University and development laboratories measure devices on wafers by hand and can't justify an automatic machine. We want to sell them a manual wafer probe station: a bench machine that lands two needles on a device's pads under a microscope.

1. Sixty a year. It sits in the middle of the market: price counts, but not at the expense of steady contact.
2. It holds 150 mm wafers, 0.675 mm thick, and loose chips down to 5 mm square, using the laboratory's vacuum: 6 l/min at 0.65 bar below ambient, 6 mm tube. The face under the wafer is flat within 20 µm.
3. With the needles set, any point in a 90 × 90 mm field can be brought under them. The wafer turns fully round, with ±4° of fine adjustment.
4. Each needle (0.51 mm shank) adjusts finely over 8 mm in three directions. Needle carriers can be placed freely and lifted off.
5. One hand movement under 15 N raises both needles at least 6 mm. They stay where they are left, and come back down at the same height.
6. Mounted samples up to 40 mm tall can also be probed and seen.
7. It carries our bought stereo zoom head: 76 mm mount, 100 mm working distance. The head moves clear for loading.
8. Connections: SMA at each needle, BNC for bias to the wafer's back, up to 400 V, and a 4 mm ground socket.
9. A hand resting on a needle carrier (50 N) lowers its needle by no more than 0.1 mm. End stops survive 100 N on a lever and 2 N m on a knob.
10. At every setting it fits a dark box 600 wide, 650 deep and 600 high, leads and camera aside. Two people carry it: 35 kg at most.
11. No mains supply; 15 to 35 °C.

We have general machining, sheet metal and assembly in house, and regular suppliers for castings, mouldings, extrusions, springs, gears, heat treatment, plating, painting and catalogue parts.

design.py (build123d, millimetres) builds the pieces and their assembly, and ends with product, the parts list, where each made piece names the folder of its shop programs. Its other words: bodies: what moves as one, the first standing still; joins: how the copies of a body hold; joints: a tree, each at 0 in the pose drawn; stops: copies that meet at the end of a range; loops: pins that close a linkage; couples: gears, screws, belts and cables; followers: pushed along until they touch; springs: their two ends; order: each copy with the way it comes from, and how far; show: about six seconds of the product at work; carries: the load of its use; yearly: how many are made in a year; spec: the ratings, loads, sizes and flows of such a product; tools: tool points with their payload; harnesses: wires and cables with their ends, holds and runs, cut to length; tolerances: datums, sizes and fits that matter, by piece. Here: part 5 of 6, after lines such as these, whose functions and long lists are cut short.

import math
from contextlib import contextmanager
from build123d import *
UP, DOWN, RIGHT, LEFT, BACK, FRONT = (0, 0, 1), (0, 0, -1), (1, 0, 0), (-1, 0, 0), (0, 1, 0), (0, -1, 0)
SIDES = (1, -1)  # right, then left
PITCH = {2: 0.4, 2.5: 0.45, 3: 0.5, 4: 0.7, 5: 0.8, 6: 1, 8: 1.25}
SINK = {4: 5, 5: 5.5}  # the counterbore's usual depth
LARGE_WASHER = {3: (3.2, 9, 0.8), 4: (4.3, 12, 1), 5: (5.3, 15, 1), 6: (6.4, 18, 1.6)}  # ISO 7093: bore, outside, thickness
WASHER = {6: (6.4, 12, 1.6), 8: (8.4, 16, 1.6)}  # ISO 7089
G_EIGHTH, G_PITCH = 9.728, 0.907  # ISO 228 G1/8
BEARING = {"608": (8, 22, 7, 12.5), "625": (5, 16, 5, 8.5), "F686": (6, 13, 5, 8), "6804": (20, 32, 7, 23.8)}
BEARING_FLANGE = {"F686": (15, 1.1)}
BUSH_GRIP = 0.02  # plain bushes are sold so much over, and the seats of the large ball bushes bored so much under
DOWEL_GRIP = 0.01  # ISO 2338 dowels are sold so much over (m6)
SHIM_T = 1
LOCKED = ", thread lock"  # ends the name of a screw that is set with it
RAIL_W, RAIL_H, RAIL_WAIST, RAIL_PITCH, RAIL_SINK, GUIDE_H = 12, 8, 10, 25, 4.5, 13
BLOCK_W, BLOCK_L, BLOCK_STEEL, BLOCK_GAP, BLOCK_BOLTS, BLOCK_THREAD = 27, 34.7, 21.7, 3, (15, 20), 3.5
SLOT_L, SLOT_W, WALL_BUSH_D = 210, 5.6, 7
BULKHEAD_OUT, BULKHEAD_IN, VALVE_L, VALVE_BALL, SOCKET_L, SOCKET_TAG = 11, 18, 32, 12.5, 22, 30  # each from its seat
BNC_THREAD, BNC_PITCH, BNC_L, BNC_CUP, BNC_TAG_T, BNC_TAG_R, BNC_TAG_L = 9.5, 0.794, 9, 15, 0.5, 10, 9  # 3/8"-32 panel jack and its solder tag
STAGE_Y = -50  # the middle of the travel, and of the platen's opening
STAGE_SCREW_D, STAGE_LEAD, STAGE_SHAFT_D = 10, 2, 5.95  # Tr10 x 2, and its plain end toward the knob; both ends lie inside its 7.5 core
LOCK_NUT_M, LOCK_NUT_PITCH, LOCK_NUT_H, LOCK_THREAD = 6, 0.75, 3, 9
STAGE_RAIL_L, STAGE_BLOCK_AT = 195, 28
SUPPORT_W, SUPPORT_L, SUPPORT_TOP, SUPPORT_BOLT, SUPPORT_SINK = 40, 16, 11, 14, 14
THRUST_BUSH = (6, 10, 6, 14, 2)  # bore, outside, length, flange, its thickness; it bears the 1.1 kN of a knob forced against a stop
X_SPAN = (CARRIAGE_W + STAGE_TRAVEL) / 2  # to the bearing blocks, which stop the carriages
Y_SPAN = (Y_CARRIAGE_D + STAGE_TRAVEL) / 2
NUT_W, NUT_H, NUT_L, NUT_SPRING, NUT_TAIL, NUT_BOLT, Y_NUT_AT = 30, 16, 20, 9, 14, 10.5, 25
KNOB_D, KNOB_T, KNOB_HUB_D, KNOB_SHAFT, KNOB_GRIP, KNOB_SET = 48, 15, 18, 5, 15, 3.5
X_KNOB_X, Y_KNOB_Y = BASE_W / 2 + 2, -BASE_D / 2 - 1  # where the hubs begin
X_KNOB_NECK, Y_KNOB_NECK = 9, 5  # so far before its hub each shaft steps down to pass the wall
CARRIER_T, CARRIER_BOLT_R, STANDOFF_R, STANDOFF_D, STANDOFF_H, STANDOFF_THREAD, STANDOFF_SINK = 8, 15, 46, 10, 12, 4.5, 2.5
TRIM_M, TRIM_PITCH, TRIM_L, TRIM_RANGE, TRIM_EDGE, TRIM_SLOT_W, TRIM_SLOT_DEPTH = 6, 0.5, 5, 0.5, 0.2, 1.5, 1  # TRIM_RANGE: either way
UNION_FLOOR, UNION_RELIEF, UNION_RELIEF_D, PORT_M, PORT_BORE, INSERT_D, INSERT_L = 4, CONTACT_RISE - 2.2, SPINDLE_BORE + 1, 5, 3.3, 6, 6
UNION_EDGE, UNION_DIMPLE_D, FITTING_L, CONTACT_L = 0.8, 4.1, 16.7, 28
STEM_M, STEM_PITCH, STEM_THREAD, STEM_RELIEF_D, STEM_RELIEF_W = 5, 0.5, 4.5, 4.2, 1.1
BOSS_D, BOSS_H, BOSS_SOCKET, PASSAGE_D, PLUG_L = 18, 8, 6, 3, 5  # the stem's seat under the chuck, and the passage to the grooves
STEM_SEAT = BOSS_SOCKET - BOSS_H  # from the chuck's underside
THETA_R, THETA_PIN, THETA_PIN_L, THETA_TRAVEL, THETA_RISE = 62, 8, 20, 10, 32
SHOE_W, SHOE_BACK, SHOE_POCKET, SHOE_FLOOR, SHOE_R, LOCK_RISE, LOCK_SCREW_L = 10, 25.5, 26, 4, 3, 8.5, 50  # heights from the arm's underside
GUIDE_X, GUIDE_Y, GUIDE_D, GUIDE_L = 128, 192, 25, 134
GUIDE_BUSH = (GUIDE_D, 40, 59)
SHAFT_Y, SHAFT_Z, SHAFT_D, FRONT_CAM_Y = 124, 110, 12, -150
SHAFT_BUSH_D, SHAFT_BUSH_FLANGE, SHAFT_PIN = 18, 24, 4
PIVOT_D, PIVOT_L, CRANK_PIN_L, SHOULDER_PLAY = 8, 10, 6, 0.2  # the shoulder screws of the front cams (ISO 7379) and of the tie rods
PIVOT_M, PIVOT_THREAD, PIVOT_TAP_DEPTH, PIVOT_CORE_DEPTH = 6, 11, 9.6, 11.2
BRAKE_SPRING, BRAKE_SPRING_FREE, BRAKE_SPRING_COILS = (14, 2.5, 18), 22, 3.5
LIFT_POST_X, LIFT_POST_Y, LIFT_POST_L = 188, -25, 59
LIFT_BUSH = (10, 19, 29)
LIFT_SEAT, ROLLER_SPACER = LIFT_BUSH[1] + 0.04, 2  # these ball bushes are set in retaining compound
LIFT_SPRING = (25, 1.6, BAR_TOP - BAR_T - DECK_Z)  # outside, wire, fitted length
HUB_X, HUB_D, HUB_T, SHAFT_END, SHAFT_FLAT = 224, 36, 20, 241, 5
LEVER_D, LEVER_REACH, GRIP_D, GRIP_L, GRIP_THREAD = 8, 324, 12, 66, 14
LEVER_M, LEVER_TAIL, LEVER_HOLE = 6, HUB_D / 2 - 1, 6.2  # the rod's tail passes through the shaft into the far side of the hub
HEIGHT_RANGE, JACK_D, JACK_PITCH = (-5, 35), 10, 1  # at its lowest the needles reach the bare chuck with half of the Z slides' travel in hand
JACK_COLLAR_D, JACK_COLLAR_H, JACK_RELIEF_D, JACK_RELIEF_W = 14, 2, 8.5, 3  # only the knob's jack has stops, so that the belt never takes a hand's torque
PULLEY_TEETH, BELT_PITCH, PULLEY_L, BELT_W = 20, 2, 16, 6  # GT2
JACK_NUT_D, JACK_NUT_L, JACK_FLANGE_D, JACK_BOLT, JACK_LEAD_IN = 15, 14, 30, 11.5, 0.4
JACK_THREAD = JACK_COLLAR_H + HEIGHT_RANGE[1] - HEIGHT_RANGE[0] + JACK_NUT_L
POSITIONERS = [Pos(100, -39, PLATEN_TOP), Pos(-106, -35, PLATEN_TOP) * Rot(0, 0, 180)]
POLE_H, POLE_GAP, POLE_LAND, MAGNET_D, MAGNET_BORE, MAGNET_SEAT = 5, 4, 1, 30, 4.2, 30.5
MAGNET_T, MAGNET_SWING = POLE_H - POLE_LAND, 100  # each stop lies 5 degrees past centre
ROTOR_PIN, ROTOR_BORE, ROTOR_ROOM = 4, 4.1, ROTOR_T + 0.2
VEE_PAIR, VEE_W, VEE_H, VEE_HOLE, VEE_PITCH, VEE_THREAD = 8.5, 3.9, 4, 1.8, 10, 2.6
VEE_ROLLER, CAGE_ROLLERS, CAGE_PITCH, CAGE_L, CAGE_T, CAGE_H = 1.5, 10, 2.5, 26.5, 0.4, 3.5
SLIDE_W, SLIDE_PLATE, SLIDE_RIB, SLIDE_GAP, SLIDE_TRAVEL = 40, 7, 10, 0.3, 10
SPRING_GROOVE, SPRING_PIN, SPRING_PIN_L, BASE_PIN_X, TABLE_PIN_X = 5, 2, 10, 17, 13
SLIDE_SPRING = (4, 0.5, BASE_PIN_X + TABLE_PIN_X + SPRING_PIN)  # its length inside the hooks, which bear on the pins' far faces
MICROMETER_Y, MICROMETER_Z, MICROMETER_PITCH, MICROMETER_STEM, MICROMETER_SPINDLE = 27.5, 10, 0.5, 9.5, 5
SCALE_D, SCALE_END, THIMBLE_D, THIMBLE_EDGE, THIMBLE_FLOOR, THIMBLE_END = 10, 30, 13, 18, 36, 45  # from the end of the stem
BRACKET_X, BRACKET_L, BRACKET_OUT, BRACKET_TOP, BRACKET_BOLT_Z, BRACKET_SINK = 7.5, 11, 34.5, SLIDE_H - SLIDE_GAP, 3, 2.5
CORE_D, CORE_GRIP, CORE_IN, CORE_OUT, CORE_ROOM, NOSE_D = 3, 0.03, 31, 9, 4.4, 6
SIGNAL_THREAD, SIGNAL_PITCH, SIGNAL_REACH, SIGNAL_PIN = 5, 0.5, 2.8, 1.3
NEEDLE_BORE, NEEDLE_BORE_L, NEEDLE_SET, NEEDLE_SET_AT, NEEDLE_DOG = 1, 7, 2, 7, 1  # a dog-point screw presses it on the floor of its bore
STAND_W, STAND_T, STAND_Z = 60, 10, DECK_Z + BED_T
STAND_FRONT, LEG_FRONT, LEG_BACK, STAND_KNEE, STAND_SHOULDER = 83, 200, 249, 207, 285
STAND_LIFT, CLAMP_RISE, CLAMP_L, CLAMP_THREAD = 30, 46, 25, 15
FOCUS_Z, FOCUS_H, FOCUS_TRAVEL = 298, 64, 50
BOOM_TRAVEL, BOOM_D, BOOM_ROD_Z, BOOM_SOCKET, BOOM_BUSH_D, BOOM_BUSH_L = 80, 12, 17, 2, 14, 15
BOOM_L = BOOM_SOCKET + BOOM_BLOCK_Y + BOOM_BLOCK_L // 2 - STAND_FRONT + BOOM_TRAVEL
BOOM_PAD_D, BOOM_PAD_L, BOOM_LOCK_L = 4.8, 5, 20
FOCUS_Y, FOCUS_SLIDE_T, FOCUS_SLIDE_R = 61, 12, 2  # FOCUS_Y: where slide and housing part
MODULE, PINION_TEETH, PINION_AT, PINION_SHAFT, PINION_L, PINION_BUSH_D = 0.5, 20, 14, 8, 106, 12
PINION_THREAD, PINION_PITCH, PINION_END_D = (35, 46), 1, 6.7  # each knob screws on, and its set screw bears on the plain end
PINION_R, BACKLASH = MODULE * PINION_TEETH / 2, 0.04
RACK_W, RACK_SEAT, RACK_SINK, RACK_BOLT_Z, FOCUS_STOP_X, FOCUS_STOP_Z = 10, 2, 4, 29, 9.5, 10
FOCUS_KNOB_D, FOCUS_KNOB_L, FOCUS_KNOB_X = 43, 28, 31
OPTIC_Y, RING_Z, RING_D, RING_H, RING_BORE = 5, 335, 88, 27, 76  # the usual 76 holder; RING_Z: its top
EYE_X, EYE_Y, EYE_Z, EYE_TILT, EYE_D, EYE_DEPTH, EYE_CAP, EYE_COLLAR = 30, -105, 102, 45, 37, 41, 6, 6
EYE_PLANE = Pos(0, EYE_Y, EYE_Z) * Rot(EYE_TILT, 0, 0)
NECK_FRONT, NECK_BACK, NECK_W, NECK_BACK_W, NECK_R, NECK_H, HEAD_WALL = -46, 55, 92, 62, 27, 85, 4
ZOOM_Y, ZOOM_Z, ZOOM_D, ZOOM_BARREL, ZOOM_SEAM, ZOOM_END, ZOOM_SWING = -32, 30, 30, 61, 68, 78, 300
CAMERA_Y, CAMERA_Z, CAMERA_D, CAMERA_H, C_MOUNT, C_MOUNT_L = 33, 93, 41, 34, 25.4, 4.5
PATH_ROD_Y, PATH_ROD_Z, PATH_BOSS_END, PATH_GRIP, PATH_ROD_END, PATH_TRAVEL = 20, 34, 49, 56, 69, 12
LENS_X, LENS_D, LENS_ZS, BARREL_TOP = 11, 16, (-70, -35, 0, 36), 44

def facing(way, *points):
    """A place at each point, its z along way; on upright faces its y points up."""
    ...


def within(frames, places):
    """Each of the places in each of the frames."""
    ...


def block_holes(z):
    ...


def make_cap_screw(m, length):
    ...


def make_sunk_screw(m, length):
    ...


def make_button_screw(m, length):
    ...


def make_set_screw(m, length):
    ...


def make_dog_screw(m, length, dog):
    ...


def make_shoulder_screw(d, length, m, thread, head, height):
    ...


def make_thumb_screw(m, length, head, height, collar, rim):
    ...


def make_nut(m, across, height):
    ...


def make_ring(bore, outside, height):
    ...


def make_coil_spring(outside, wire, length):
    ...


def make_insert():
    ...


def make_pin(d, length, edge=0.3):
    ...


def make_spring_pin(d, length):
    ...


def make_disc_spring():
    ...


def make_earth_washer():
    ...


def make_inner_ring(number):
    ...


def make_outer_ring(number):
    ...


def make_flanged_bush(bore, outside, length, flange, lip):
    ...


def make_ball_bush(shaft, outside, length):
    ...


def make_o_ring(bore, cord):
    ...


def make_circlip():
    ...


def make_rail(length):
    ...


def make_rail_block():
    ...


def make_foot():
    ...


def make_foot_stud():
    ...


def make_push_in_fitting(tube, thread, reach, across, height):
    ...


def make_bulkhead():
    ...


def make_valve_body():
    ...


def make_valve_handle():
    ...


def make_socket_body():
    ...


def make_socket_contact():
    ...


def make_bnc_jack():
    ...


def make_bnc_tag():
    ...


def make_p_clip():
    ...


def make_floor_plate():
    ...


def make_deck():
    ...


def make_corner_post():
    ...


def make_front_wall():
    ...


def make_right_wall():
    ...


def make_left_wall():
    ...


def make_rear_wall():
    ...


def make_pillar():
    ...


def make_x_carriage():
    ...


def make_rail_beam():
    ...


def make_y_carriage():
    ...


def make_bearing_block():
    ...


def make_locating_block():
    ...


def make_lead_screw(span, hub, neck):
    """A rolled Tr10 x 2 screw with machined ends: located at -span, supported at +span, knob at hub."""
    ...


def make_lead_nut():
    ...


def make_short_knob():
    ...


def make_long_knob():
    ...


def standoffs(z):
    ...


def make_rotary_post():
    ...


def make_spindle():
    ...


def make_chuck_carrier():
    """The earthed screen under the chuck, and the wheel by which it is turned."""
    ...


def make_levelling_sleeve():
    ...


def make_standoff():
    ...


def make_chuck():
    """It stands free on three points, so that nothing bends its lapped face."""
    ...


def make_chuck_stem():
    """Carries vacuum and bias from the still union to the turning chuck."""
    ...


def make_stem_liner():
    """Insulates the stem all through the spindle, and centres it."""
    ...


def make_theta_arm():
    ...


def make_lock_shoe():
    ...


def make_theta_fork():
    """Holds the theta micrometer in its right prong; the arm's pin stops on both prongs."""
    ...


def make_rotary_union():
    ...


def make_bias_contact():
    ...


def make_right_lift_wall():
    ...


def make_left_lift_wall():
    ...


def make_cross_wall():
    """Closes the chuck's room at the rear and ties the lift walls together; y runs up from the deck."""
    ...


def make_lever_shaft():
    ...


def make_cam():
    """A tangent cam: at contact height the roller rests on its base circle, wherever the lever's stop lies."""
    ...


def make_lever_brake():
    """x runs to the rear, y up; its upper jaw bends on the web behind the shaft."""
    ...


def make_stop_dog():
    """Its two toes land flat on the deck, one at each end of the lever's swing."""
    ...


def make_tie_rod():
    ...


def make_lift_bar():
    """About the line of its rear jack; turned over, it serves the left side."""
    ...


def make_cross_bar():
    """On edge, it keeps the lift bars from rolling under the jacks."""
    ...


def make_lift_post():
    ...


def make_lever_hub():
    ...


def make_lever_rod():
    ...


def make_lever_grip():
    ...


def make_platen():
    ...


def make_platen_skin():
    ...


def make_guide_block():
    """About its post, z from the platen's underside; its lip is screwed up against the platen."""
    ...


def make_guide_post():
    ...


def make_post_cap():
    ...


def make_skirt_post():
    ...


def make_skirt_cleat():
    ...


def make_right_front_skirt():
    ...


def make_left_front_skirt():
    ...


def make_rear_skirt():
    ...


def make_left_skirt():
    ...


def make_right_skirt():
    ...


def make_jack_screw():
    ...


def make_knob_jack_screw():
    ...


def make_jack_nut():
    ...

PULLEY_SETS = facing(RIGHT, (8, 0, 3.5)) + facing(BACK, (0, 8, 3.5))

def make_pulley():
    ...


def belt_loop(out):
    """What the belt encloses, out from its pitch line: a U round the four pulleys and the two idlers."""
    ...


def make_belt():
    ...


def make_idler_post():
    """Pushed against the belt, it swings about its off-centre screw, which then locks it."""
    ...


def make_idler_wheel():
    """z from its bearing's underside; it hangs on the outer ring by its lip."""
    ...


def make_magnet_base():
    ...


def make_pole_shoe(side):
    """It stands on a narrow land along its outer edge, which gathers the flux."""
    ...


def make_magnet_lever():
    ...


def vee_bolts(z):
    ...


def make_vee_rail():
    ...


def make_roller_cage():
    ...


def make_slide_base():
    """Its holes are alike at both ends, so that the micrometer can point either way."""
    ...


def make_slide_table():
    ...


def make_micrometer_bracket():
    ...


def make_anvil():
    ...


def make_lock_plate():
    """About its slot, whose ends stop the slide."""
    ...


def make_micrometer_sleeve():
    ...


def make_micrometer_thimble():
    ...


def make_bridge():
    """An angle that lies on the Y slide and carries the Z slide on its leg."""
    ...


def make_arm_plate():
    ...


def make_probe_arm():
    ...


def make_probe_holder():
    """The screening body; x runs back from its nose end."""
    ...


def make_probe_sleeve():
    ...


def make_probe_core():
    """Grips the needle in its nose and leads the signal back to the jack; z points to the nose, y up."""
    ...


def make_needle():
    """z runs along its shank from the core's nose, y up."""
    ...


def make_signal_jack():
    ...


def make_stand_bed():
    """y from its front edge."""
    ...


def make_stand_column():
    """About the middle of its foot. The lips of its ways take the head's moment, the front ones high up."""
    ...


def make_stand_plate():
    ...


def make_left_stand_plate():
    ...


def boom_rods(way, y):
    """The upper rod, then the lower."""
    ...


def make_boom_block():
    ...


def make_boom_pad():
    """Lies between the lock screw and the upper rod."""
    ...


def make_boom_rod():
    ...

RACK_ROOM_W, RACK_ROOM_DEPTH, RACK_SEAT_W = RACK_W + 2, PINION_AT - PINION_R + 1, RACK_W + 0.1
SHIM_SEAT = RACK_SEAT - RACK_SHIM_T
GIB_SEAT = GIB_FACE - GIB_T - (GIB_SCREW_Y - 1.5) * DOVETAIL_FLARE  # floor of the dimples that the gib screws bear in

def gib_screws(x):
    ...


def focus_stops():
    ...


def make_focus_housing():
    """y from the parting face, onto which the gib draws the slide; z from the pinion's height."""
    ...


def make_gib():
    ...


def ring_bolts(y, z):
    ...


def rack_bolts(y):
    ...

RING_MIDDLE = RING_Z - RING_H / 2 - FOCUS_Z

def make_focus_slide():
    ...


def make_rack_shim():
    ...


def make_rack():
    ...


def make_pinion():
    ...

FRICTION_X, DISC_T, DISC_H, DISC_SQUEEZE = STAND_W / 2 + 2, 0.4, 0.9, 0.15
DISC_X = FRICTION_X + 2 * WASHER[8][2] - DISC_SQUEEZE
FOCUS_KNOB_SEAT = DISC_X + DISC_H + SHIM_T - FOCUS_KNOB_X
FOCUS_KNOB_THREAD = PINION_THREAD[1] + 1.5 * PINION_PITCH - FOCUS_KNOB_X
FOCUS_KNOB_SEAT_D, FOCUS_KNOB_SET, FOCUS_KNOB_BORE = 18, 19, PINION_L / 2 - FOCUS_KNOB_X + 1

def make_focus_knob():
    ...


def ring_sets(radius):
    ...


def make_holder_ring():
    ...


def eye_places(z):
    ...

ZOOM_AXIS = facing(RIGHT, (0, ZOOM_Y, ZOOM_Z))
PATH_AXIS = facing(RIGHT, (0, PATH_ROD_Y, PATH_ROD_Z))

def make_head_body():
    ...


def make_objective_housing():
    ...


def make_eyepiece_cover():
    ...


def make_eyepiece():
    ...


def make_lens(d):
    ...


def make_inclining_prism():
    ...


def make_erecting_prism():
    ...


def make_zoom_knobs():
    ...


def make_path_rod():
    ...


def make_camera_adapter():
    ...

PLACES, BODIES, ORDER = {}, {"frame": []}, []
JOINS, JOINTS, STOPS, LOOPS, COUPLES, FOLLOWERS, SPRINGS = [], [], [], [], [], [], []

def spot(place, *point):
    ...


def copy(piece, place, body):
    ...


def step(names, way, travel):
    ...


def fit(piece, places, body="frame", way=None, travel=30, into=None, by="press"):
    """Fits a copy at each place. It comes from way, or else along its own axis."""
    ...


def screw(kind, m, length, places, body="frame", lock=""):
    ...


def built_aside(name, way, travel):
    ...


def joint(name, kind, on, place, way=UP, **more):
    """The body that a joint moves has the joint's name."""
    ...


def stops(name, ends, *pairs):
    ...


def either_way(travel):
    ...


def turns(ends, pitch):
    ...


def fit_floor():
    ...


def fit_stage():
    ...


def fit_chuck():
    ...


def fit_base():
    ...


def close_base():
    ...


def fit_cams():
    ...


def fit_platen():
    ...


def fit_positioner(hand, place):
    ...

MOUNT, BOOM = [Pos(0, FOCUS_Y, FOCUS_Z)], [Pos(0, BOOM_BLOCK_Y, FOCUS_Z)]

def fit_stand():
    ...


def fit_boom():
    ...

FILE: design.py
def fit_focus():
    mount, ends, lead = MOUNT, either_way(FOCUS_TRAVEL), 2 * math.pi * PINION_R
    housing = fit("Focus housing", mount, "stand", FRONT)
    fit("Boom rod", within(mount, boom_rods(BACK, STAND_FRONT - FOCUS_Y - BOOM_SOCKET)), "stand")
    screw("Cap", 5, 16, within(mount, boom_rods(FRONT, RACK_ROOM_DEPTH + SINK[5])), "stand", LOCKED)
    right, left = [within(mount, facing(way, (0, PINION_AT, 0)))[0] for way in (RIGHT, LEFT)]
    fit("Pinion", [right], "focus knob", travel=90)
    for axis in (right, left):
        fit("Bush 8", [axis * Pos(0, 0, STAND_W / 2)], "stand", travel=35, into=housing)
    with built_aside("focus slide", UP, 80):
        fit("Focus slide", mount, "focus")
        fit("Holder ring", [Pos(0, OPTIC_Y, RING_Z)], "focus", FRONT)
        screw("Cap", 4, 14, within(mount, ring_bolts(-SINK[4], RING_MIDDLE)), "focus")
        fit("Rack shim", within(mount, facing(BACK, (0, SHIM_SEAT, 0))), "focus")
        fit("Rack", mount, "focus", BACK)
        screw("Cap", 2, 8, within(mount, rack_bolts(PINION_AT - PINION_R + MODULE - RACK_SINK)), "focus")
    fit("Gib", mount, "stand", travel=70)
    screw("Set", 3, 20, within(mount, gib_screws(GIB_SEAT - 20)), "stand")
    fit("Gib nut", within(mount, gib_screws(-STAND_W / 2)), "stand")
    upper, lower = screw("Cap", 3, 20, within(mount, focus_stops()), "stand")
    for axis in (right, left):
        fit("Friction washer", [axis * Pos(0, 0, FRICTION_X)], "stand")
        fit("Washer M8", [axis * Pos(0, 0, FRICTION_X + WASHER[8][2])], "focus knob")
        fit("Disc spring", [axis * Pos(0, 0, DISC_X)], "focus knob")
        fit("Thrust washer", [axis * Pos(0, 0, DISC_X + DISC_H)], "focus knob")
        fit("Focus knob", [axis * Pos(0, 0, FOCUS_KNOB_X)], "focus knob")
        fit("Set screw M4x16", within([axis], facing(FRONT, (0, -PINION_END_D / 2 - 15.99, FOCUS_KNOB_X + FOCUS_KNOB_SET))), "focus knob")
    joint("focus knob", "hinge", "stand", left, range=turns(ends, lead), holds_by=["Washer M8-1", "Friction washer-1"])
    joint("focus", "slide", "stand", mount[0], range=ends)
    stops("focus", ends, ("Focus slide-1", lower), ("Focus slide-1", upper))
    COUPLES.append({"follows": "focus", "drive": "focus knob", "ratio": lead / 360, "between": ["Rack-1", "Pinion-1"]})


def fit_head():
    head, camera = Pos(0, OPTIC_Y, RING_Z), Pos(0, CAMERA_Y, CAMERA_Z)
    parts = {
        "Head body": [Pos()],
        "Objective housing": [Pos()],
        "Zoom lens": [Pos(side * LENS_X, 0, z) for side in SIDES for z in LENS_ZS],
        "Inclining prism": [Pos(side * LENS_X, 0, BARREL_TOP) for side in SIDES],
        "Erecting prism": eye_places(-EYE_DEPTH - HEAD_WALL),
        "Eyepiece cover": [EYE_PLANE * Pos(0, 0, -EYE_DEPTH)],
        "Eyepiece": eye_places(0),
        "Eye lens": eye_places(-5),
        "Camera adapter": [camera],
        "Adapter screw": within([camera], facing(RIGHT, (CAMERA_D / 2 - 6, 0, CAMERA_H - 4))),
    }
    names = [copy(piece, head * place, "focus") for piece, places in parts.items() for place in places]
    step(names + [copy("Zoom knobs", head * ZOOM_AXIS[0], "zoom"), copy("Path rod", head * PATH_AXIS[0], "light path")], UP, 100)
    screw("Set", 4, 6, within([head], ring_sets(RING_D / 2 - 0.05)), "focus")
    joint("zoom", "hinge", "focus", head * ZOOM_AXIS[0], range=[0, ZOOM_SWING])
    joint("light path", "slide", "focus", head * PATH_AXIS[0], range=[PATH_BOSS_END - PATH_GRIP + pull for pull in (0, PATH_TRAVEL)])


fit_floor()
fit_stage()
fit_chuck()
fit_base()
fit_cams()
fit_platen()
fit_stand()
fit_boom()
close_base()
for hand, place in zip(("right", "left"), POSITIONERS):
    fit_positioner(hand, place)
fit_head()


def placed(piece, part):
    return [place * part for place in PLACES[piece]]


if __name__ == "__main__":
    assembly = Compound(
        children=[
            *placed("Floor plate", make_floor_plate()),  # Floor plate
            *placed("Foot", make_foot()),  # Foot
            *placed("Foot stud", make_foot_stud()),  # Foot stud
            *placed("Stage rail", make_rail(STAGE_RAIL_L)),  # Stage rail
            *placed("Cap screw M3x10", make_cap_screw(3, 10)),  # Cap screw M3x10
            *placed("Rail block 12", make_rail_block()),  # Rail block 12
            *placed("X carriage", make_x_carriage()),  # X carriage
            *placed("X lead screw", make_lead_screw(X_SPAN, X_KNOB_X, X_KNOB_NECK)),  # X lead screw
            *placed("X lead nut", make_lead_nut()),  # X lead nut
            *placed("Sunk screw M4x12", make_sunk_screw(4, 12)),  # Sunk screw M4x12
            *placed("Rail beam", make_rail_beam()),  # Rail beam
            *placed("Cap screw M3x6", make_cap_screw(3, 6)),  # Cap screw M3x6

            *placed("Bearing block", make_bearing_block()),  # Bearing block
            *placed("Locating block", make_locating_block()),  # Locating block
            *placed("Thrust bush", make_flanged_bush(*THRUST_BUSH)),  # Thrust bush
            *placed("Lead screw washer", make_ring(6.05, 12, SHIM_T)),  # Lead screw washer
            *placed("Thrust washer", make_ring(8.05, 14, SHIM_T)),  # Thrust washer
            *placed("Outer ring F686", make_outer_ring("F686")),  # Outer ring F686
            *placed("Inner ring F686", make_inner_ring("F686")),  # Inner ring F686
            *placed("Cap screw M4x30", make_cap_screw(4, 30)),  # Cap screw M4x30
            *placed("Shim", make_ring(8.05, 10, SHIM_T)),  # Shim
            *placed("Lock nut", make_nut(LOCK_NUT_M, 10, LOCK_NUT_H)),  # Lock nut
            *placed("Y lead screw", make_lead_screw(Y_SPAN, STAGE_Y - Y_KNOB_Y, Y_KNOB_NECK)),  # Y lead screw
            *placed("Y lead nut", make_lead_nut()),  # Y lead nut
            *placed("Y carriage", make_y_carriage()),  # Y carriage
            *placed("Rotary union", make_rotary_union()),  # Rotary union
            *placed("Union insert", make_insert()),  # Union insert
            *placed("Union fitting", make_push_in_fitting(4, PORT_M, 4, 10, FITTING_L)),  # Union fitting
            *placed("Bias contact", make_bias_contact()),  # Bias contact
            *placed("Earth contact", make_bias_contact()),  # Earth contact
            *placed("Cap screw M3x8", make_cap_screw(3, 8)),  # Cap screw M3x8
            *placed("Sunk screw M4x16", make_sunk_screw(4, 16)),  # Sunk screw M4x16
            *placed("Rotary post", make_rotary_post()),  # Rotary post
            *placed("Outer ring 6804", make_outer_ring("6804")),  # Outer ring 6804
            *placed("Inner ring 6804", make_inner_ring("6804")),  # Inner ring 6804
            *placed("Spindle", make_spindle()),  # Spindle
            *placed("Circlip", make_circlip()),  # Circlip
            *placed("Theta fork", make_theta_fork()),  # Theta fork
            *placed("Theta arm", make_theta_arm()),  # Theta arm
            *placed("Theta pin", make_pin(THETA_PIN + DOWEL_GRIP, THETA_PIN_L)),  # Theta pin
            *placed("Lock shoe", make_lock_shoe()),  # Lock shoe
            *placed("Chuck lock screw", make_thumb_screw(5, LOCK_SCREW_L, 20, 11.5, 10, 4)),  # Chuck lock screw
            *placed("Cap screw M4x12", make_cap_screw(4, 12)),  # Cap screw M4x12
            *placed("Chuck", make_chuck()),  # Chuck
            *placed("Chuck stem", make_chuck_stem()),  # Chuck stem
            *placed("Stem seal", make_o_ring(7, 1.5)),  # Stem seal
            *placed("Stem liner", make_stem_liner()),  # Stem liner
            *placed("Standoff", make_standoff()),  # Standoff
            *placed("Chuck carrier", make_chuck_carrier()),  # Chuck carrier
            *placed("Levelling sleeve", make_levelling_sleeve()),  # Levelling sleeve
            *placed("Button screw M3x10" + LOCKED, make_button_screw(3, 10)),  # Button screw M3x10, thread lock
            *placed("Set screw M3x8" + LOCKED, make_set_screw(3, 8)),  # Set screw M3x8, thread lock
            *placed("Set screw M4x5" + LOCKED, make_set_screw(4, PLUG_L)),  # Set screw M4x5, thread lock
            *placed("Set screw M4x8" + LOCKED, make_set_screw(4, 8)),  # Set screw M4x8, thread lock
            *placed("Cap screw M3x12", make_cap_screw(3, 12)),  # Cap screw M3x12
            *placed("Cap screw M3x16", make_cap_screw(3, 16)),  # Cap screw M3x16
            *placed("Set screw M4x8", make_set_screw(4, 8)),  # Set screw M4x8
            *placed("Cap screw M4x14", make_cap_screw(4, 14)),  # Cap screw M4x14
            *placed("Corner post", make_corner_post()),  # Corner post
            *placed("Sunk screw M5x16", make_sunk_screw(5, 16)),  # Sunk screw M5x16
            *placed("Rear wall", make_rear_wall()),  # Rear wall
            *placed("Sunk screw M3x8", make_sunk_screw(3, 8)),  # Sunk screw M3x8
            *placed("Bulkhead", make_bulkhead()),  # Bulkhead
            *placed("Bias socket", make_bnc_jack()),  # Bias socket
            *placed("Bias socket tag", make_bnc_tag()),  # Bias socket tag
            *placed("Bias socket nut", make_nut(BNC_THREAD, 12.7, 2.3)),  # Bias socket nut
            *placed("Ground socket", make_socket_body()),  # Ground socket
            *placed("Ground socket contact", make_socket_contact()),  # Ground socket contact
            *placed("Panel nut", make_nut(12, 14, 2)),  # Panel nut
            *placed("Valve body", make_valve_body()),  # Valve body
            *placed("Valve handle", make_valve_handle()),  # Valve handle
            *placed("Vacuum inlet", make_push_in_fitting(6, G_EIGHTH, 6, 13, 19)),  # Vacuum inlet
            *placed("Hose clip", make_p_clip()),  # Hose clip
            *placed("Cap screw M4x8", make_cap_screw(4, 8)),  # Cap screw M4x8
            *placed("Cap screw M4x8" + LOCKED, make_cap_screw(4, 8)),  # Cap screw M4x8, thread lock
            *placed("Earth washer", make_earth_washer()),  # Earth washer
            *placed("Earth screw", make_cap_screw(4, 6)),  # Earth screw
            *placed("Pillar", make_pillar()),  # Pillar
            *placed("Deck", make_deck()),  # Deck
            *placed("Right lift wall", make_right_lift_wall()),  # Right lift wall
            *placed("Left lift wall", make_left_lift_wall()),  # Left lift wall
            *placed("Cross wall", make_cross_wall()),  # Cross wall
            *placed("Lift post", make_lift_post()),  # Lift post
            *placed("Cap screw M5x16", make_cap_screw(5, 16)),  # Cap screw M5x16
            *placed("Guide post", make_guide_post()),  # Guide post
            *placed("Stand bed", make_stand_bed()),  # Stand bed
            *placed("Cap screw M6x90", make_cap_screw(6, 90)),  # Cap screw M6x90
            *placed("Front wall", make_front_wall()),  # Front wall
            *placed("Left wall", make_left_wall()),  # Left wall
            *placed("Right wall", make_right_wall()),  # Right wall
            *placed("Bush 5", make_flanged_bush(KNOB_SHAFT, WALL_BUSH_D, 5, 11, 1)),  # Bush 5
            *placed("Long knob", make_long_knob()),  # Long knob
            *placed("Set screw M3x6" + LOCKED, make_set_screw(3, 6)),  # Set screw M3x6, thread lock
            *placed("Short knob", make_short_knob()),  # Short knob
            *placed("Stop dog", make_stop_dog()),  # Stop dog
            *placed("Bush 12", make_flanged_bush(SHAFT_D, SHAFT_BUSH_D, 12, SHAFT_BUSH_FLANGE, 3)),  # Bush 12
            *placed("Lever shaft", make_lever_shaft()),  # Lever shaft
            *placed("Lever brake", make_lever_brake()),  # Lever brake
            *placed("Brake spring", make_coil_spring(*BRAKE_SPRING)),  # Brake spring
            *placed("Large washer M5", make_ring(*LARGE_WASHER[5])),  # Large washer M5
            *placed("Cap screw M5x16" + LOCKED, make_cap_screw(5, 16)),  # Cap screw M5x16, thread lock
            *placed("Cap screw M5x60" + LOCKED, make_cap_screw(5, 60)),  # Cap screw M5x60, thread lock
            *placed("Roll pin 4x24", make_spring_pin(4, 24)),  # Roll pin 4x24
            *placed("Cam", make_cam()),  # Cam
            *placed("Bush 8", make_flanged_bush(8, 12, 12, 16, 2)),  # Bush 8
            *placed("Cam bush", make_ring(PIVOT_D + 0.04, SHAFT_D + BUSH_GRIP, 8)),  # Cam bush
            *placed("Washer M6", make_ring(*WASHER[6])),  # Washer M6
            *placed("Cam pivot" + LOCKED, make_shoulder_screw(PIVOT_D, PIVOT_L, PIVOT_M, PIVOT_THREAD, 13, 5.5)),  # Cam pivot, thread lock
            *placed("Tie rod", make_tie_rod()),  # Tie rod
            *placed("Crank pin" + LOCKED, make_shoulder_screw(5, CRANK_PIN_L, 4, 8, 9, 4)),  # Crank pin, thread lock
            *placed("Lift spring", make_coil_spring(*LIFT_SPRING)),  # Lift spring
            *placed("Platen", make_platen()),  # Platen
            *placed("Skirt post", make_skirt_post()),  # Skirt post
            *placed("Skirt cleat", make_skirt_cleat()),  # Skirt cleat
            *placed("Cap screw M4x16" + LOCKED, make_cap_screw(4, 16)),  # Cap screw M4x16, thread lock
            *placed("Platen skin", make_platen_skin()),  # Platen skin
            *placed("Button screw M4x8", make_button_screw(4, 8)),  # Button screw M4x8
            *placed("Guide block", make_guide_block()),  # Guide block
            *placed("Ball bush 25", make_ball_bush(*GUIDE_BUSH)),  # Ball bush 25
            *placed("Outer ring 608", make_outer_ring("608")),  # Outer ring 608
            *placed("Inner ring 608", make_inner_ring("608")),  # Inner ring 608
            *placed("Knob jack screw", make_knob_jack_screw()),  # Knob jack screw
            *placed("Pulley", make_pulley()),  # Pulley
            *placed("Set screw M3x4" + LOCKED, make_set_screw(3, 4)),  # Set screw M3x4, thread lock
            *placed("Jack screw", make_jack_screw()),  # Jack screw
            *placed("Idler post", make_idler_post()),  # Idler post
            *placed("Idler wheel", make_idler_wheel()),  # Idler wheel
            *placed("Large washer M3", make_ring(*LARGE_WASHER[3])),  # Large washer M3
            *placed("Belt", make_belt()),  # Belt
            *placed("Cross bar", make_cross_bar()),  # Cross bar
            *placed("Lift bar", make_lift_bar()),  # Lift bar
            *placed("Ball bush 10", make_ball_bush(*LIFT_BUSH)),  # Ball bush 10
            *placed("Roller spacer", make_ring(5, 8, ROLLER_SPACER)),  # Roller spacer
            *placed("Outer ring 625", make_outer_ring("625")),  # Outer ring 625
            *placed("Inner ring 625", make_inner_ring("625")),  # Inner ring 625
            *placed("Jack nut", make_jack_nut()),  # Jack nut
            *placed("Large washer M4", make_ring(*LARGE_WASHER[4])),  # Large washer M4
            *placed("Post cap", make_post_cap()),  # Post cap
            *placed("Right skirt", make_right_skirt()),  # Right skirt
            *placed("Left skirt", make_left_skirt()),  # Left skirt
            *placed("Right front skirt", make_right_front_skirt()),  # Right front skirt
            *placed("Left front skirt", make_left_front_skirt()),  # Left front skirt
            *placed("Rear skirt", make_rear_skirt()),  # Rear skirt
            *placed("Lever hub", make_lever_hub()),  # Lever hub
            *placed("Sunk screw M3x12", make_sunk_screw(3, 12)),  # Sunk screw M3x12
            *placed("Lever rod", make_lever_rod()),  # Lever rod
            *placed("Lever grip", make_lever_grip()),  # Lever grip
            *placed("Magnet base", make_magnet_base()),  # Magnet base
            *placed("Dowel 4x12", make_pin(ROTOR_PIN + DOWEL_GRIP, 12)),  # Dowel 4x12
            *placed("Magnet lever", make_magnet_lever()),  # Magnet lever
            *placed("Lever magnet", make_ring(MAGNET_BORE, MAGNET_D, MAGNET_T)),  # Lever magnet
            *placed("Left pole shoe", make_pole_shoe(1)),  # Left pole shoe
            *placed("Right pole shoe", make_pole_shoe(-1)),  # Right pole shoe
            *placed("Sunk screw M3x6", make_sunk_screw(3, 6)),  # Sunk screw M3x6
            *placed("Slide base", make_slide_base()),  # Slide base
            *placed("Roll pin 2x10", make_spring_pin(SPRING_PIN, SPRING_PIN_L)),  # Roll pin 2x10
            *placed("Inner vee rail", make_vee_rail()),  # Inner vee rail
            *placed("Roller cage", make_roller_cage()),  # Roller cage
            *placed("Outer vee rail", make_vee_rail()),  # Outer vee rail
            *placed("Cap screw M2.5x8", make_cap_screw(2.5, 8)),  # Cap screw M2.5x8
            *placed("Slide spring", make_coil_spring(*SLIDE_SPRING)),  # Slide spring
            *placed("Slide table", make_slide_table()),  # Slide table
            *placed("Set screw M2x6" + LOCKED, make_set_screw(2, 6)),  # Set screw M2x6, thread lock
            *placed("Anvil", make_anvil()),  # Anvil
            *placed("Cap screw M2x12", make_cap_screw(2, 12)),  # Cap screw M2x12
            *placed("Micrometer bracket", make_micrometer_bracket()),  # Micrometer bracket
            *placed("Cap screw M2x16", make_cap_screw(2, 16)),  # Cap screw M2x16
            *placed("Micrometer sleeve", make_micrometer_sleeve()),  # Micrometer sleeve
            *placed("Micrometer thimble", make_micrometer_thimble()),  # Micrometer thimble
            *placed("Set screw M3x3", make_set_screw(3, 3)),  # Set screw M3x3
            *placed("Lock plate", make_lock_plate()),  # Lock plate
            *placed("Cap screw M2x5", make_cap_screw(2, 5)),  # Cap screw M2x5
            *placed("Slide lock screw", make_thumb_screw(3, 6, 8, 6, 6, 3.5)),  # Slide lock screw
            *placed("Bridge", make_bridge()),  # Bridge
            *placed("Probe arm", make_probe_arm()),  # Probe arm
            *placed("Arm plate", make_arm_plate()),  # Arm plate
            *placed("Button screw M3x5", make_button_screw(3, 5)),  # Button screw M3x5
            *placed("Probe holder", make_probe_holder()),  # Probe holder
            *placed("Probe sleeve", make_probe_sleeve()),  # Probe sleeve
            *placed("Probe core", make_probe_core()),  # Probe core
            *placed("Signal jack", make_signal_jack()),  # Signal jack
            *placed("Needle", make_needle()),  # Needle
            *placed("Needle screw", make_dog_screw(NEEDLE_SET, NOSE_D / 2, NEEDLE_DOG)),  # Needle screw
            *placed("Set screw M2x2", make_set_screw(2, 2)),  # Set screw M2x2
            *placed("Stand plate", make_stand_plate()),  # Stand plate
            *placed("Left stand plate", make_left_stand_plate()),  # Left stand plate
            *placed("Stand column", make_stand_column()),  # Stand column
            *placed("Large washer M6", make_ring(*LARGE_WASHER[6])),  # Large washer M6
            *placed("Stand clamp screw", make_thumb_screw(6, CLAMP_L, 24, 15, 12, 5)),  # Stand clamp screw
            *placed("Boom block", make_boom_block()),  # Boom block
            *placed("Boom bush", make_ring(BOOM_D + 0.04, BOOM_BUSH_D + BUSH_GRIP, BOOM_BUSH_L)),  # Boom bush
            *placed("Cap screw M4x50", make_cap_screw(4, 50)),  # Cap screw M4x50
            *placed("Boom rod", make_boom_rod()),  # Boom rod
            *placed("Cap screw M5x10" + LOCKED, make_cap_screw(5, 10)),  # Cap screw M5x10, thread lock
            *placed("Boom pad", make_boom_pad()),  # Boom pad
            *placed("Boom lock screw", make_thumb_screw(6, BOOM_LOCK_L, 24, 15, 12, 5)),  # Boom lock screw
            *placed("Focus housing", make_focus_housing()),  # Focus housing
            *placed("Pinion", make_pinion()),  # Pinion
            *placed("Focus slide", make_focus_slide()),  # Focus slide
            *placed("Holder ring", make_holder_ring()),  # Holder ring
            *placed("Rack", make_rack()),  # Rack
            *placed("Rack shim", make_rack_shim()),  # Rack shim
            *placed("Cap screw M2x8", make_cap_screw(2, 8)),  # Cap screw M2x8
            *placed("Gib", make_gib()),  # Gib
            *placed("Set screw M3x20", make_set_screw(3, 20)),  # Set screw M3x20
            *placed("Gib nut", make_nut(3, 5.5, 2.4)),  # Gib nut
            *placed("Cap screw M3x20", make_cap_screw(3, 20)),  # Cap screw M3x20
            *placed("Friction washer", make_ring(*WASHER[8])),  # Friction washer
            *placed("Washer M8", make_ring(*WASHER[8])),  # Washer M8
            *placed("Disc spring", make_disc_spring()),  # Disc spring
            *placed("Focus knob", make_focus_knob()),  # Focus knob
            *placed("Set screw M4x16", make_set_screw(4, 16)),  # Set screw M4x16
            *placed("Head body", make_head_body()),  # Head body
            *placed("Objective housing", make_objective_housing()),  # Objective housing
            *placed("Zoom lens", make_lens(LENS_D)),  # Zoom lens
            *placed("Inclining prism", make_inclining_prism()),  # Inclining prism
            *placed("Erecting prism", make_erecting_prism()),  # Erecting prism
            *placed("Eyepiece cover", make_eyepiece_cover()),  # Eyepiece cover
            *placed("Eyepiece", make_eyepiece()),  # Eyepiece
            *placed("Eye lens", make_lens(26)),  # Eye lens
            *placed("Camera adapter", make_camera_adapter()),  # Camera adapter
            *placed("Adapter screw", make_pin(5, 7)),  # Adapter screw
            *placed("Zoom knobs", make_zoom_knobs()),  # Zoom knobs
            *placed("Path rod", make_path_rod()),  # Path rod
            *placed("Set screw M4x6", make_set_screw(4, 6)),  # Set screw M4x6
        ]
    )


def made(material, finish, *names, **more):
    return {name: {"folder": name.lower().replace(" ", "_"), "material": material, "finish": finish, **more} for name in names}


def bought(name, material, finish, grams, *threads, **more):
    return {"bought": name, "material": material, "finish": finish, "grams": grams, **({"threads": list(threads)} if threads else {}), **more}


def male(d, pitch, z0, z1):
    return {"male": True, "d": d, "pitch": pitch, "from": [0, 0, z0], "to": [0, 0, z1]}


def female(d, pitch, z0, z1, place=Pos()):
    return {"male": False, "d": d, "pitch": pitch, "from": spot(place, 0, 0, z0), "to": spot(place, 0, 0, z1)}


def lead_set(axis, span, hub, grams):
    tail = span + SUPPORT_L + LOCK_THREAD
    name = f"lead screw Tr{STAGE_SCREW_D} x {STAGE_LEAD} with anti-backlash nut, {tail + hub + KNOB_GRIP:.0f} long, machined ends"
    threads = male(STAGE_SCREW_D, STAGE_LEAD, SHIM_T - span, span - 0.5), male(LOCK_NUT_M, LOCK_NUT_PITCH, -tail, LOCK_THREAD - tail)
    holes = [female(4, PITCH[4], 0, -NUT_H, place) for place in facing(BACK, *[(side * NUT_BOLT, NUT_H / 2, 0) for side in SIDES])]
    return {
        f"{axis} lead screw": bought(name, "stainless steel 304", "stainless steel", grams, *threads),
        f"{axis} lead nut": bought(name, "acetal (POM)", "black plastic", 18, female(STAGE_SCREW_D, STAGE_LEAD, -NUT_L / 2 - NUT_TAIL, NUT_L / 2), *holes),
    }


ALUMINIUM, SHEET, STAINLESS, BRASS, ACETAL = "aluminium 6061-T6", "aluminium 5052-H32", "stainless steel 304", "brass C360", "acetal (POM)"
BLACK, WHITE = "#3a3a3a anodised", "#ececea paint"
HEAD = "trinocular stereo zoom microscope head 0.67-4.5x, 76 mount, 10x eyepieces, C-mount adapter"
SOCKET = "4 mm socket, safety type, hole 12.2 mm, 24 A, 1000 V"
FLANGED_BEARING = "flanged ball bearing F686-ZZ, 6 x 13 x 5, flange 15 x 1.1"
BNC = "BNC panel jack, 3/8-32, solder cup, with nut and solder tag, PTFE, 500 V"
BELT_TEETH = round(belt_loop(0).wire().length / BELT_PITCH)
ROLLER_WAY = f"crossed roller linear guide size 1, two rails {VEE_PAIR} x {VEE_H} x {SLIDE_W}, cage with {CAGE_ROLLERS} rollers of {VEE_ROLLER}"
MICROMETER = "micrometer head 0-13 mm, 0.5 mm a turn, stem 9.5"
VALVE_NAME, FOOT_NAME = "vented vacuum ball cock G1/8, male to female, 5.5 bore, T handle, male side vents when shut", "rubber foot with stud 25 x 10, M6 x 18, 28 kg"
SCREW_STANDARD = {"Cap": "ISO4762", "Sunk": "ISO10642", "Button": "ISO7380", "Set": "ISO4026"}

PIECES = {
    **made(ALUMINIUM, BLACK, "Floor plate", "Deck", "Corner post", "Pillar", "X carriage", "Rail beam", "Y carriage", "Bearing block", "Locating block", "Rotary post"),
    **made(ALUMINIUM, BLACK, "Theta arm", "Theta fork", "Stand bed", "Stand column", "Stand plate", "Left stand plate", "Boom block"),
    **made(ALUMINIUM, BLACK, "Right lift wall", "Left lift wall", "Cross wall", "Lift bar", "Cross bar", "Platen", "Guide block", "Post cap", "Skirt post", "Skirt cleat"),
    **made(ALUMINIUM, BLACK, "Magnet base", "Slide base", "Slide table", "Bridge", "Arm plate", "Probe arm"),
    **made(SHEET, BLACK, "Front wall", "Rear wall", "Right wall", "Left wall", "Right front skirt", "Left front skirt", "Right skirt", "Left skirt", "Rear skirt"),
    **made(ALUMINIUM, "aluminium", "Short knob", "Long knob", "Micrometer bracket", "Probe holder", "Idler wheel"),
    **made(ALUMINIUM, WHITE, "Focus housing", "Focus slide", "Holder ring"),
    **made(STAINLESS, "stainless steel", "Spindle", "Idler post", "Magnet lever", "Lock plate", "Rack shim"),
    **made("mild steel S235", "nickel", "Left pole shoe", "Right pole shoe"),
    **made("stainless steel 420", "stainless steel", "Anvil"),
    **made("stainless steel 430", "stainless steel", "Platen skin"),
    **made("steel C45", "blackened steel", "Cam", "Stop dog", "Rack"),
    **made("alloy steel 42CrMo4", "blackened steel", "Lever shaft"),
    **made("spring steel", "spring steel", "Lift spring", "Slide spring", "Brake spring"),
    **made(BRASS, "brass", "Tie rod", "Lock shoe", "Boom pad", "Gib"),
    **made(BRASS, "gold", "Probe core"),
    **made(ACETAL, "black plastic", "Rotary union", "Probe sleeve", "Lever brake"),
    **made("PTFE", "white plastic", "Stem liner"),
    # Made pieces that screw into each other
    **made(ALUMINIUM, "gold", "Chuck", threads=[female(STEM_M, STEM_PITCH, STEM_SEAT, STEM_SEAT + STEM_THREAD + 0.5)]),
    **made(BRASS, "gold", "Chuck stem", threads=[male(STEM_M, STEM_PITCH, STEM_RELIEF_W, STEM_THREAD)]),
    **made(ALUMINIUM, BLACK, "Chuck carrier", threads=[female(TRIM_M, TRIM_PITCH, -STANDOFF_SINK, TRIM_RANGE - CARRIER_T, place) for place in standoffs(0)]),
    **made(BRASS, "brass", "Levelling sleeve", threads=[male(TRIM_M, TRIM_PITCH, -TRIM_L, 0)]),
    **made(STAINLESS, "stainless steel", "Jack screw", threads=[male(JACK_D, JACK_PITCH, -JACK_THREAD, 0)]),
    **made(STAINLESS, "stainless steel", "Knob jack screw", threads=[male(JACK_D, JACK_PITCH, -JACK_THREAD, -JACK_COLLAR_H - JACK_RELIEF_W)]),
    **made("phosphor bronze", "bronze", "Jack nut", threads=[female(JACK_D, JACK_PITCH, -JACK_NUT_L, 0)]),
    **made(ALUMINIUM, BLACK, "Lever hub", threads=[female(LEVER_M, PITCH[LEVER_M], SHAFT_D / 2, HUB_D / 2, facing(RIGHT, (0, 0, HUB_T / 2))[0])]),
    **made("stainless steel 17-4PH", "stainless steel", "Lever rod", threads=[male(LEVER_M, PITCH[LEVER_M], -LEVER_TAIL, 0), male(LEVER_M, PITCH[LEVER_M], LEVER_REACH, LEVER_REACH + GRIP_THREAD)]),
    **made(ACETAL, "black plastic", "Lever grip", threads=[female(LEVER_M, PITCH[LEVER_M], 0, GRIP_THREAD + 2)]),
    **made("stainless steel 17-4PH", "stainless steel", "Pinion", threads=[male(PINION_SHAFT, PINION_PITCH, *[side * z for z in PINION_THREAD]) for side in SIDES]),
    **made(ALUMINIUM, BLACK, "Focus knob", threads=[female(PINION_SHAFT, PINION_PITCH, FOCUS_KNOB_SEAT, FOCUS_KNOB_THREAD)]),
    # Fasteners and bearings
    **{f"Washer M{m}": {"bought": f"ISO7089 M{m}"} for m in WASHER},
    **{name: {"bought": f"{SCREW_STANDARD[name.split()[0]]} {name.removesuffix(LOCKED).split()[-1]}", "finish": "stainless steel"} for name in PLACES if " screw M" in name},
    **{name: {"bought": f"slotted spring pin ISO 8752 {name.split()[-1]}", "material": "spring steel", "finish": "steel"} for name in PLACES if name.startswith("Roll pin")},
    **{f"{ring} ring {number}": {"bought": f"BEARING {number}"} for ring in ("Inner", "Outer") for number in BEARING if number not in BEARING_FLANGE},
    "Outer ring F686": bought(FLANGED_BEARING, "bearing steel", "steel", 2.1),
    "Inner ring F686": bought(FLANGED_BEARING, "bearing steel", "steel", 0.9),
    "Earth screw": {"bought": "ISO4762 M4x6", "finish": "stainless steel"},
    "Earth washer": bought("toothed lock washer DIN 6797 A, M4", "stainless steel", "stainless steel", 0.15),
    "Dowel 4x12": {"bought": "ISO2338 4x12"},
    "Theta pin": bought(f"hardened dowel pin ISO 8734 {THETA_PIN} m6 x {THETA_PIN_L}", "bearing steel", "ground steel", 7.8),
    "Lock nut": {"bought": "ISO4035 M6x0.75"},
    "Gib nut": {"bought": "ISO4032 M3"},
    "Union insert": {"bought": f"INSERT M{PORT_M}x{INSERT_L}"},
    "Friction washer": {"bought": "NYLON M8"},
    "Stem seal": {"bought": "ORING 7x1.5"},
    "Lever magnet": bought(f"neodymium ring magnet {MAGNET_D} x {MAGNET_BORE} x {MAGNET_T}, N42, magnetised across its diameter", "neodymium", "nickel", 21),
    "Standoff": bought(f"steatite standoff insulator {STANDOFF_D} x {STANDOFF_H}, M3 at both ends", "ceramic steatite", "white ceramic", 2.3, female(3, PITCH[3], 0, STANDOFF_THREAD), female(3, PITCH[3], STANDOFF_H, STANDOFF_H - STANDOFF_THREAD)),
    "Cap screw M3x20": bought("cap screw ISO 4762 M3 x 20, 12.9", "alloy steel 12.9", "blackened steel", 1.6, male(3, PITCH[3], 0, -20)),  # the focus stops
    "Needle screw": bought("set screw with dog point ISO 4028 M2 x 3", "stainless steel", "stainless steel", 0.05, male(NEEDLE_SET, PITCH[NEEDLE_SET], 0, NEEDLE_DOG - NOSE_D / 2)),
    "Lead screw washer": bought("shim ring 6 x 12 x 1, steel, DIN 988", "steel", "steel", 0.7),
    "Shim": bought("shim ring 8 x 10 x 1, steel", "steel", "steel", 0.2),
    "Thrust washer": bought("shim ring 8 x 14 x 1, steel, DIN 988", "steel", "steel", 0.8),
    "Roller spacer": bought("spacer ring 5 x 8 x 2, steel", "steel", "steel", 0.5),
    "Disc spring": bought("disc spring DIN 2093 C, 16 x 8.2 x 0.4, 154 N", "spring steel", "blackened steel", 0.45, flexible=True),
    "Large washer M3": bought("large or penny washer ISO7093 M3, 9 x 0.8, zinc steel", "mild steel", "zinc steel", 0.35),
    "Large washer M4": bought("large or penny washer ISO7093 M4, 12 x 1, zinc steel", "mild steel", "zinc steel", 0.77),
    "Large washer M5": bought("large or penny washer ISO7093 M5, 15 x 1, zinc steel", "mild steel", "zinc steel", 1.2),
    "Large washer M6": bought("large or penny washer ISO7093 M6, 18 x 1.6, zinc steel", "mild steel", "zinc steel", 2.8),
    "Circlip": bought("shaft circlip DIN 471 20 x 1.2, groove 19 x 1.3", "spring steel", "blackened steel", 1.3),
    "Panel nut": bought("thin panel nut M12x1, hexagon 14, 2 thick, brass", "brass", "nickel", 1.1, female(12, 1, 0, 2)),
    "Cam pivot" + LOCKED: bought("shoulder screw 8 x 10, M6, ISO 7379, 12.9", "alloy steel 12.9", "blackened steel", 11.1, male(PIVOT_M, PITCH[PIVOT_M], -2.6, -PIVOT_THREAD)),
    "Crank pin" + LOCKED: bought("shoulder screw 5 x 6, M4, 12.9", "alloy steel 12.9", "blackened steel", 3.4, male(4, 0.7, -2, -8)),
    "Chuck lock screw": bought(f"knurled thumb screw M5 x {LOCK_SCREW_L}, with collar, head 20 x 11.5", "steel", "blackened steel", 21, male(5, PITCH[5], 0, -LOCK_SCREW_L)),
    "Boom lock screw": bought(f"knurled thumb screw M6 x {BOOM_LOCK_L}, with collar, head 24 x 15", "steel", "blackened steel", 30, male(6, PITCH[6], 0, -BOOM_LOCK_L)),
    "Stand clamp screw": bought(f"knurled thumb screw M6 x {CLAMP_L}, with collar, head 24 x 15", "steel", "blackened steel", 31, male(6, PITCH[6], 0, -CLAMP_L)),
    "Slide lock screw": bought("knurled thumb screw M3 x 6, with collar, head 8 x 6", "stainless steel 303", "stainless steel", 2, male(3, 0.5, 0, -6)),
    "Bush 5": bought("flanged plain bush 5 x 7 x 5, flange 11, plastic", "filled pa6 with solid lubricant", "black plastic", 0.22),
    "Bush 8": bought("flanged sintered bush 8 x 12 x 12, flange 16 x 2", "sintered bronze", "bronze", 6.1),
    "Thrust bush": bought("flanged sintered bush 6 x 10 x 6, flange 14 x 2", "sintered bronze", "bronze", 3),
    "Boom bush": bought("wrapped composite bush 12 x 14 x 15, PTFE lined", "steel", "zinc steel", 4.4),
    "Cam bush": bought("sintered bush 8 x 12 x 8", "sintered bronze", "bronze", 3.3),
    "Bush 12": bought("flanged sintered bush 12 x 18 x 12, flange 24 x 3", "sintered bronze", "bronze", 15.1),
    "Ball bush 10": bought("linear ball bush 10 x 19 x 29, standard, 372 N", "bearing steel", "ground steel", 30),
    "Ball bush 25": bought("linear ball bush 25 x 40 x 59, standard, 980 N", "bearing steel", "ground steel", 220),
    # Guides and drives
    "Stage rail": bought(f"profile rail miniature 12, {STAGE_RAIL_L} long", "bearing steel", "ground steel", 127),
    "Boom rod": bought(f"hardened chromed shaft 12 h6 x {BOOM_L}, both ends tapped M5", "steel", "chrome", 120, female(5, 0.8, 0, 12), female(5, 0.8, BOOM_L, BOOM_L - 12)),
    "Guide post": bought(f"hardened chromed shaft 25 h6 x {GUIDE_L}, ends tapped M6 and M5", "steel", "chrome", 511, female(6, 1, 0, 12), female(5, 0.8, GUIDE_L, GUIDE_L - 10)),
    "Lift post": bought(f"hardened chromed shaft 10 h6 x {LIFT_POST_L}, one end tapped M6", "steel", "chrome", 34, female(6, 1, 0, 12)),
    "Rail block 12": bought("profile rail carriage miniature 12, standard, 2.84 kN", "bearing steel", "ground steel", 34, *[female(3, PITCH[3], 0, -BLOCK_THREAD, place) for place in block_holes(GUIDE_H)]),
    **{f"{rail} vee rail": bought(ROLLER_WAY, "bearing steel", "ground steel", 4.2, *[female(2, PITCH[2], 0, -VEE_THREAD, place) for place in vee_bolts(-VEE_H / 2)]) for rail in ("Inner", "Outer")},
    "Roller cage": bought(ROLLER_WAY, "bearing steel", "steel", 0.4),
    **lead_set("X", X_SPAN, X_KNOB_X, 150),
    **lead_set("Y", Y_SPAN, STAGE_Y - Y_KNOB_Y, 125),
    "Pulley": bought("timing pulley GT2, 20 teeth, 6 mm belt, bore 8", "aluminium 6061", "aluminium", 4.7, *[female(3, 0.5, 0, -4, place) for place in PULLEY_SETS]),
    "Belt": bought(f"timing belt round-tooth {BELT_PITCH} mm, {BELT_W} wide, endless, {BELT_TEETH * BELT_PITCH} long, {BELT_TEETH} teeth", "rubber", "black rubber", 14, flexible=True),
    "Micrometer sleeve": bought(MICROMETER, "steel", "satin chrome", 14, female(MICROMETER_SPINDLE, MICROMETER_PITCH, SCALE_END - 10, SCALE_END)),
    "Micrometer thimble": bought(MICROMETER, "steel", "satin chrome", 20, male(MICROMETER_SPINDLE, MICROMETER_PITCH, BRACKET_L, THIMBLE_FLOOR)),
    # Feet, vacuum and signals
    "Foot": bought(FOOT_NAME, "rubber", "black rubber", 4),
    "Foot stud": bought(FOOT_NAME, "zinc steel", "zinc steel", 9.9, male(6, 1, 0, 18)),
    "Vacuum inlet": bought("push-in pneumatic fitting G1/8, 6 mm tube, straight, 10 bar", "brass", "nickel", 14.4, male(G_EIGHTH, G_PITCH, 0, -6)),
    "Valve body": bought(VALVE_NAME, "brass", "nickel", 45, male(G_EIGHTH, G_PITCH, 0, -7), female(G_EIGHTH, G_PITCH, VALVE_L, VALVE_L - 7.5)),
    "Valve handle": bought(VALVE_NAME, "aluminium", "black paint", 6),
    "Bulkhead": bought("bulkhead fitting G1/8 female to 4 mm push-in, M12x1", "brass", "nickel", 26, male(12, 1, 0, 2 - BULKHEAD_IN), female(G_EIGHTH, G_PITCH, BULKHEAD_OUT, 3)),
    "Union fitting": bought("push-in pneumatic fitting M5, 4 mm tube, straight, 10 bar", "brass", "nickel", 7.7, male(5, 0.8, 0, -4)),
    "Hose clip": bought("nylon P-clip 6 mm, 10 wide, M4, black", "pa6", "black plastic", 0.65, flexible=True),
    **{f"{net} contact": bought("sprung contact pin, M4 barrel, solder cup, 3 A", "brass", "gold", 2.5, male(4, 0.7, 1.5, 21)) for net in ("Bias", "Earth")},
    "Bias socket": bought(BNC, "brass", "nickel", 8, male(BNC_THREAD, BNC_PITCH, -BNC_L, 0)),
    "Bias socket tag": bought(BNC, "brass", "nickel", 0.4),
    "Bias socket nut": bought(BNC, "brass", "nickel", 1.3, female(BNC_THREAD, BNC_PITCH, 0, 2.3)),
    "Ground socket": bought(f"{SOCKET}, green", "pa6", "green plastic", 2.3, male(12, 1, -SOCKET_L, 0)),

    "Ground socket contact": bought(f"{SOCKET}, green", "brass", "nickel", 2),
    "Signal jack": bought("SMA jack, screw-in M5 x 0.5, split centre pin 1.3, 50 ohm", "brass", "gold", 2.5, male(SIGNAL_THREAD, SIGNAL_PITCH, 0, -SIGNAL_REACH)),
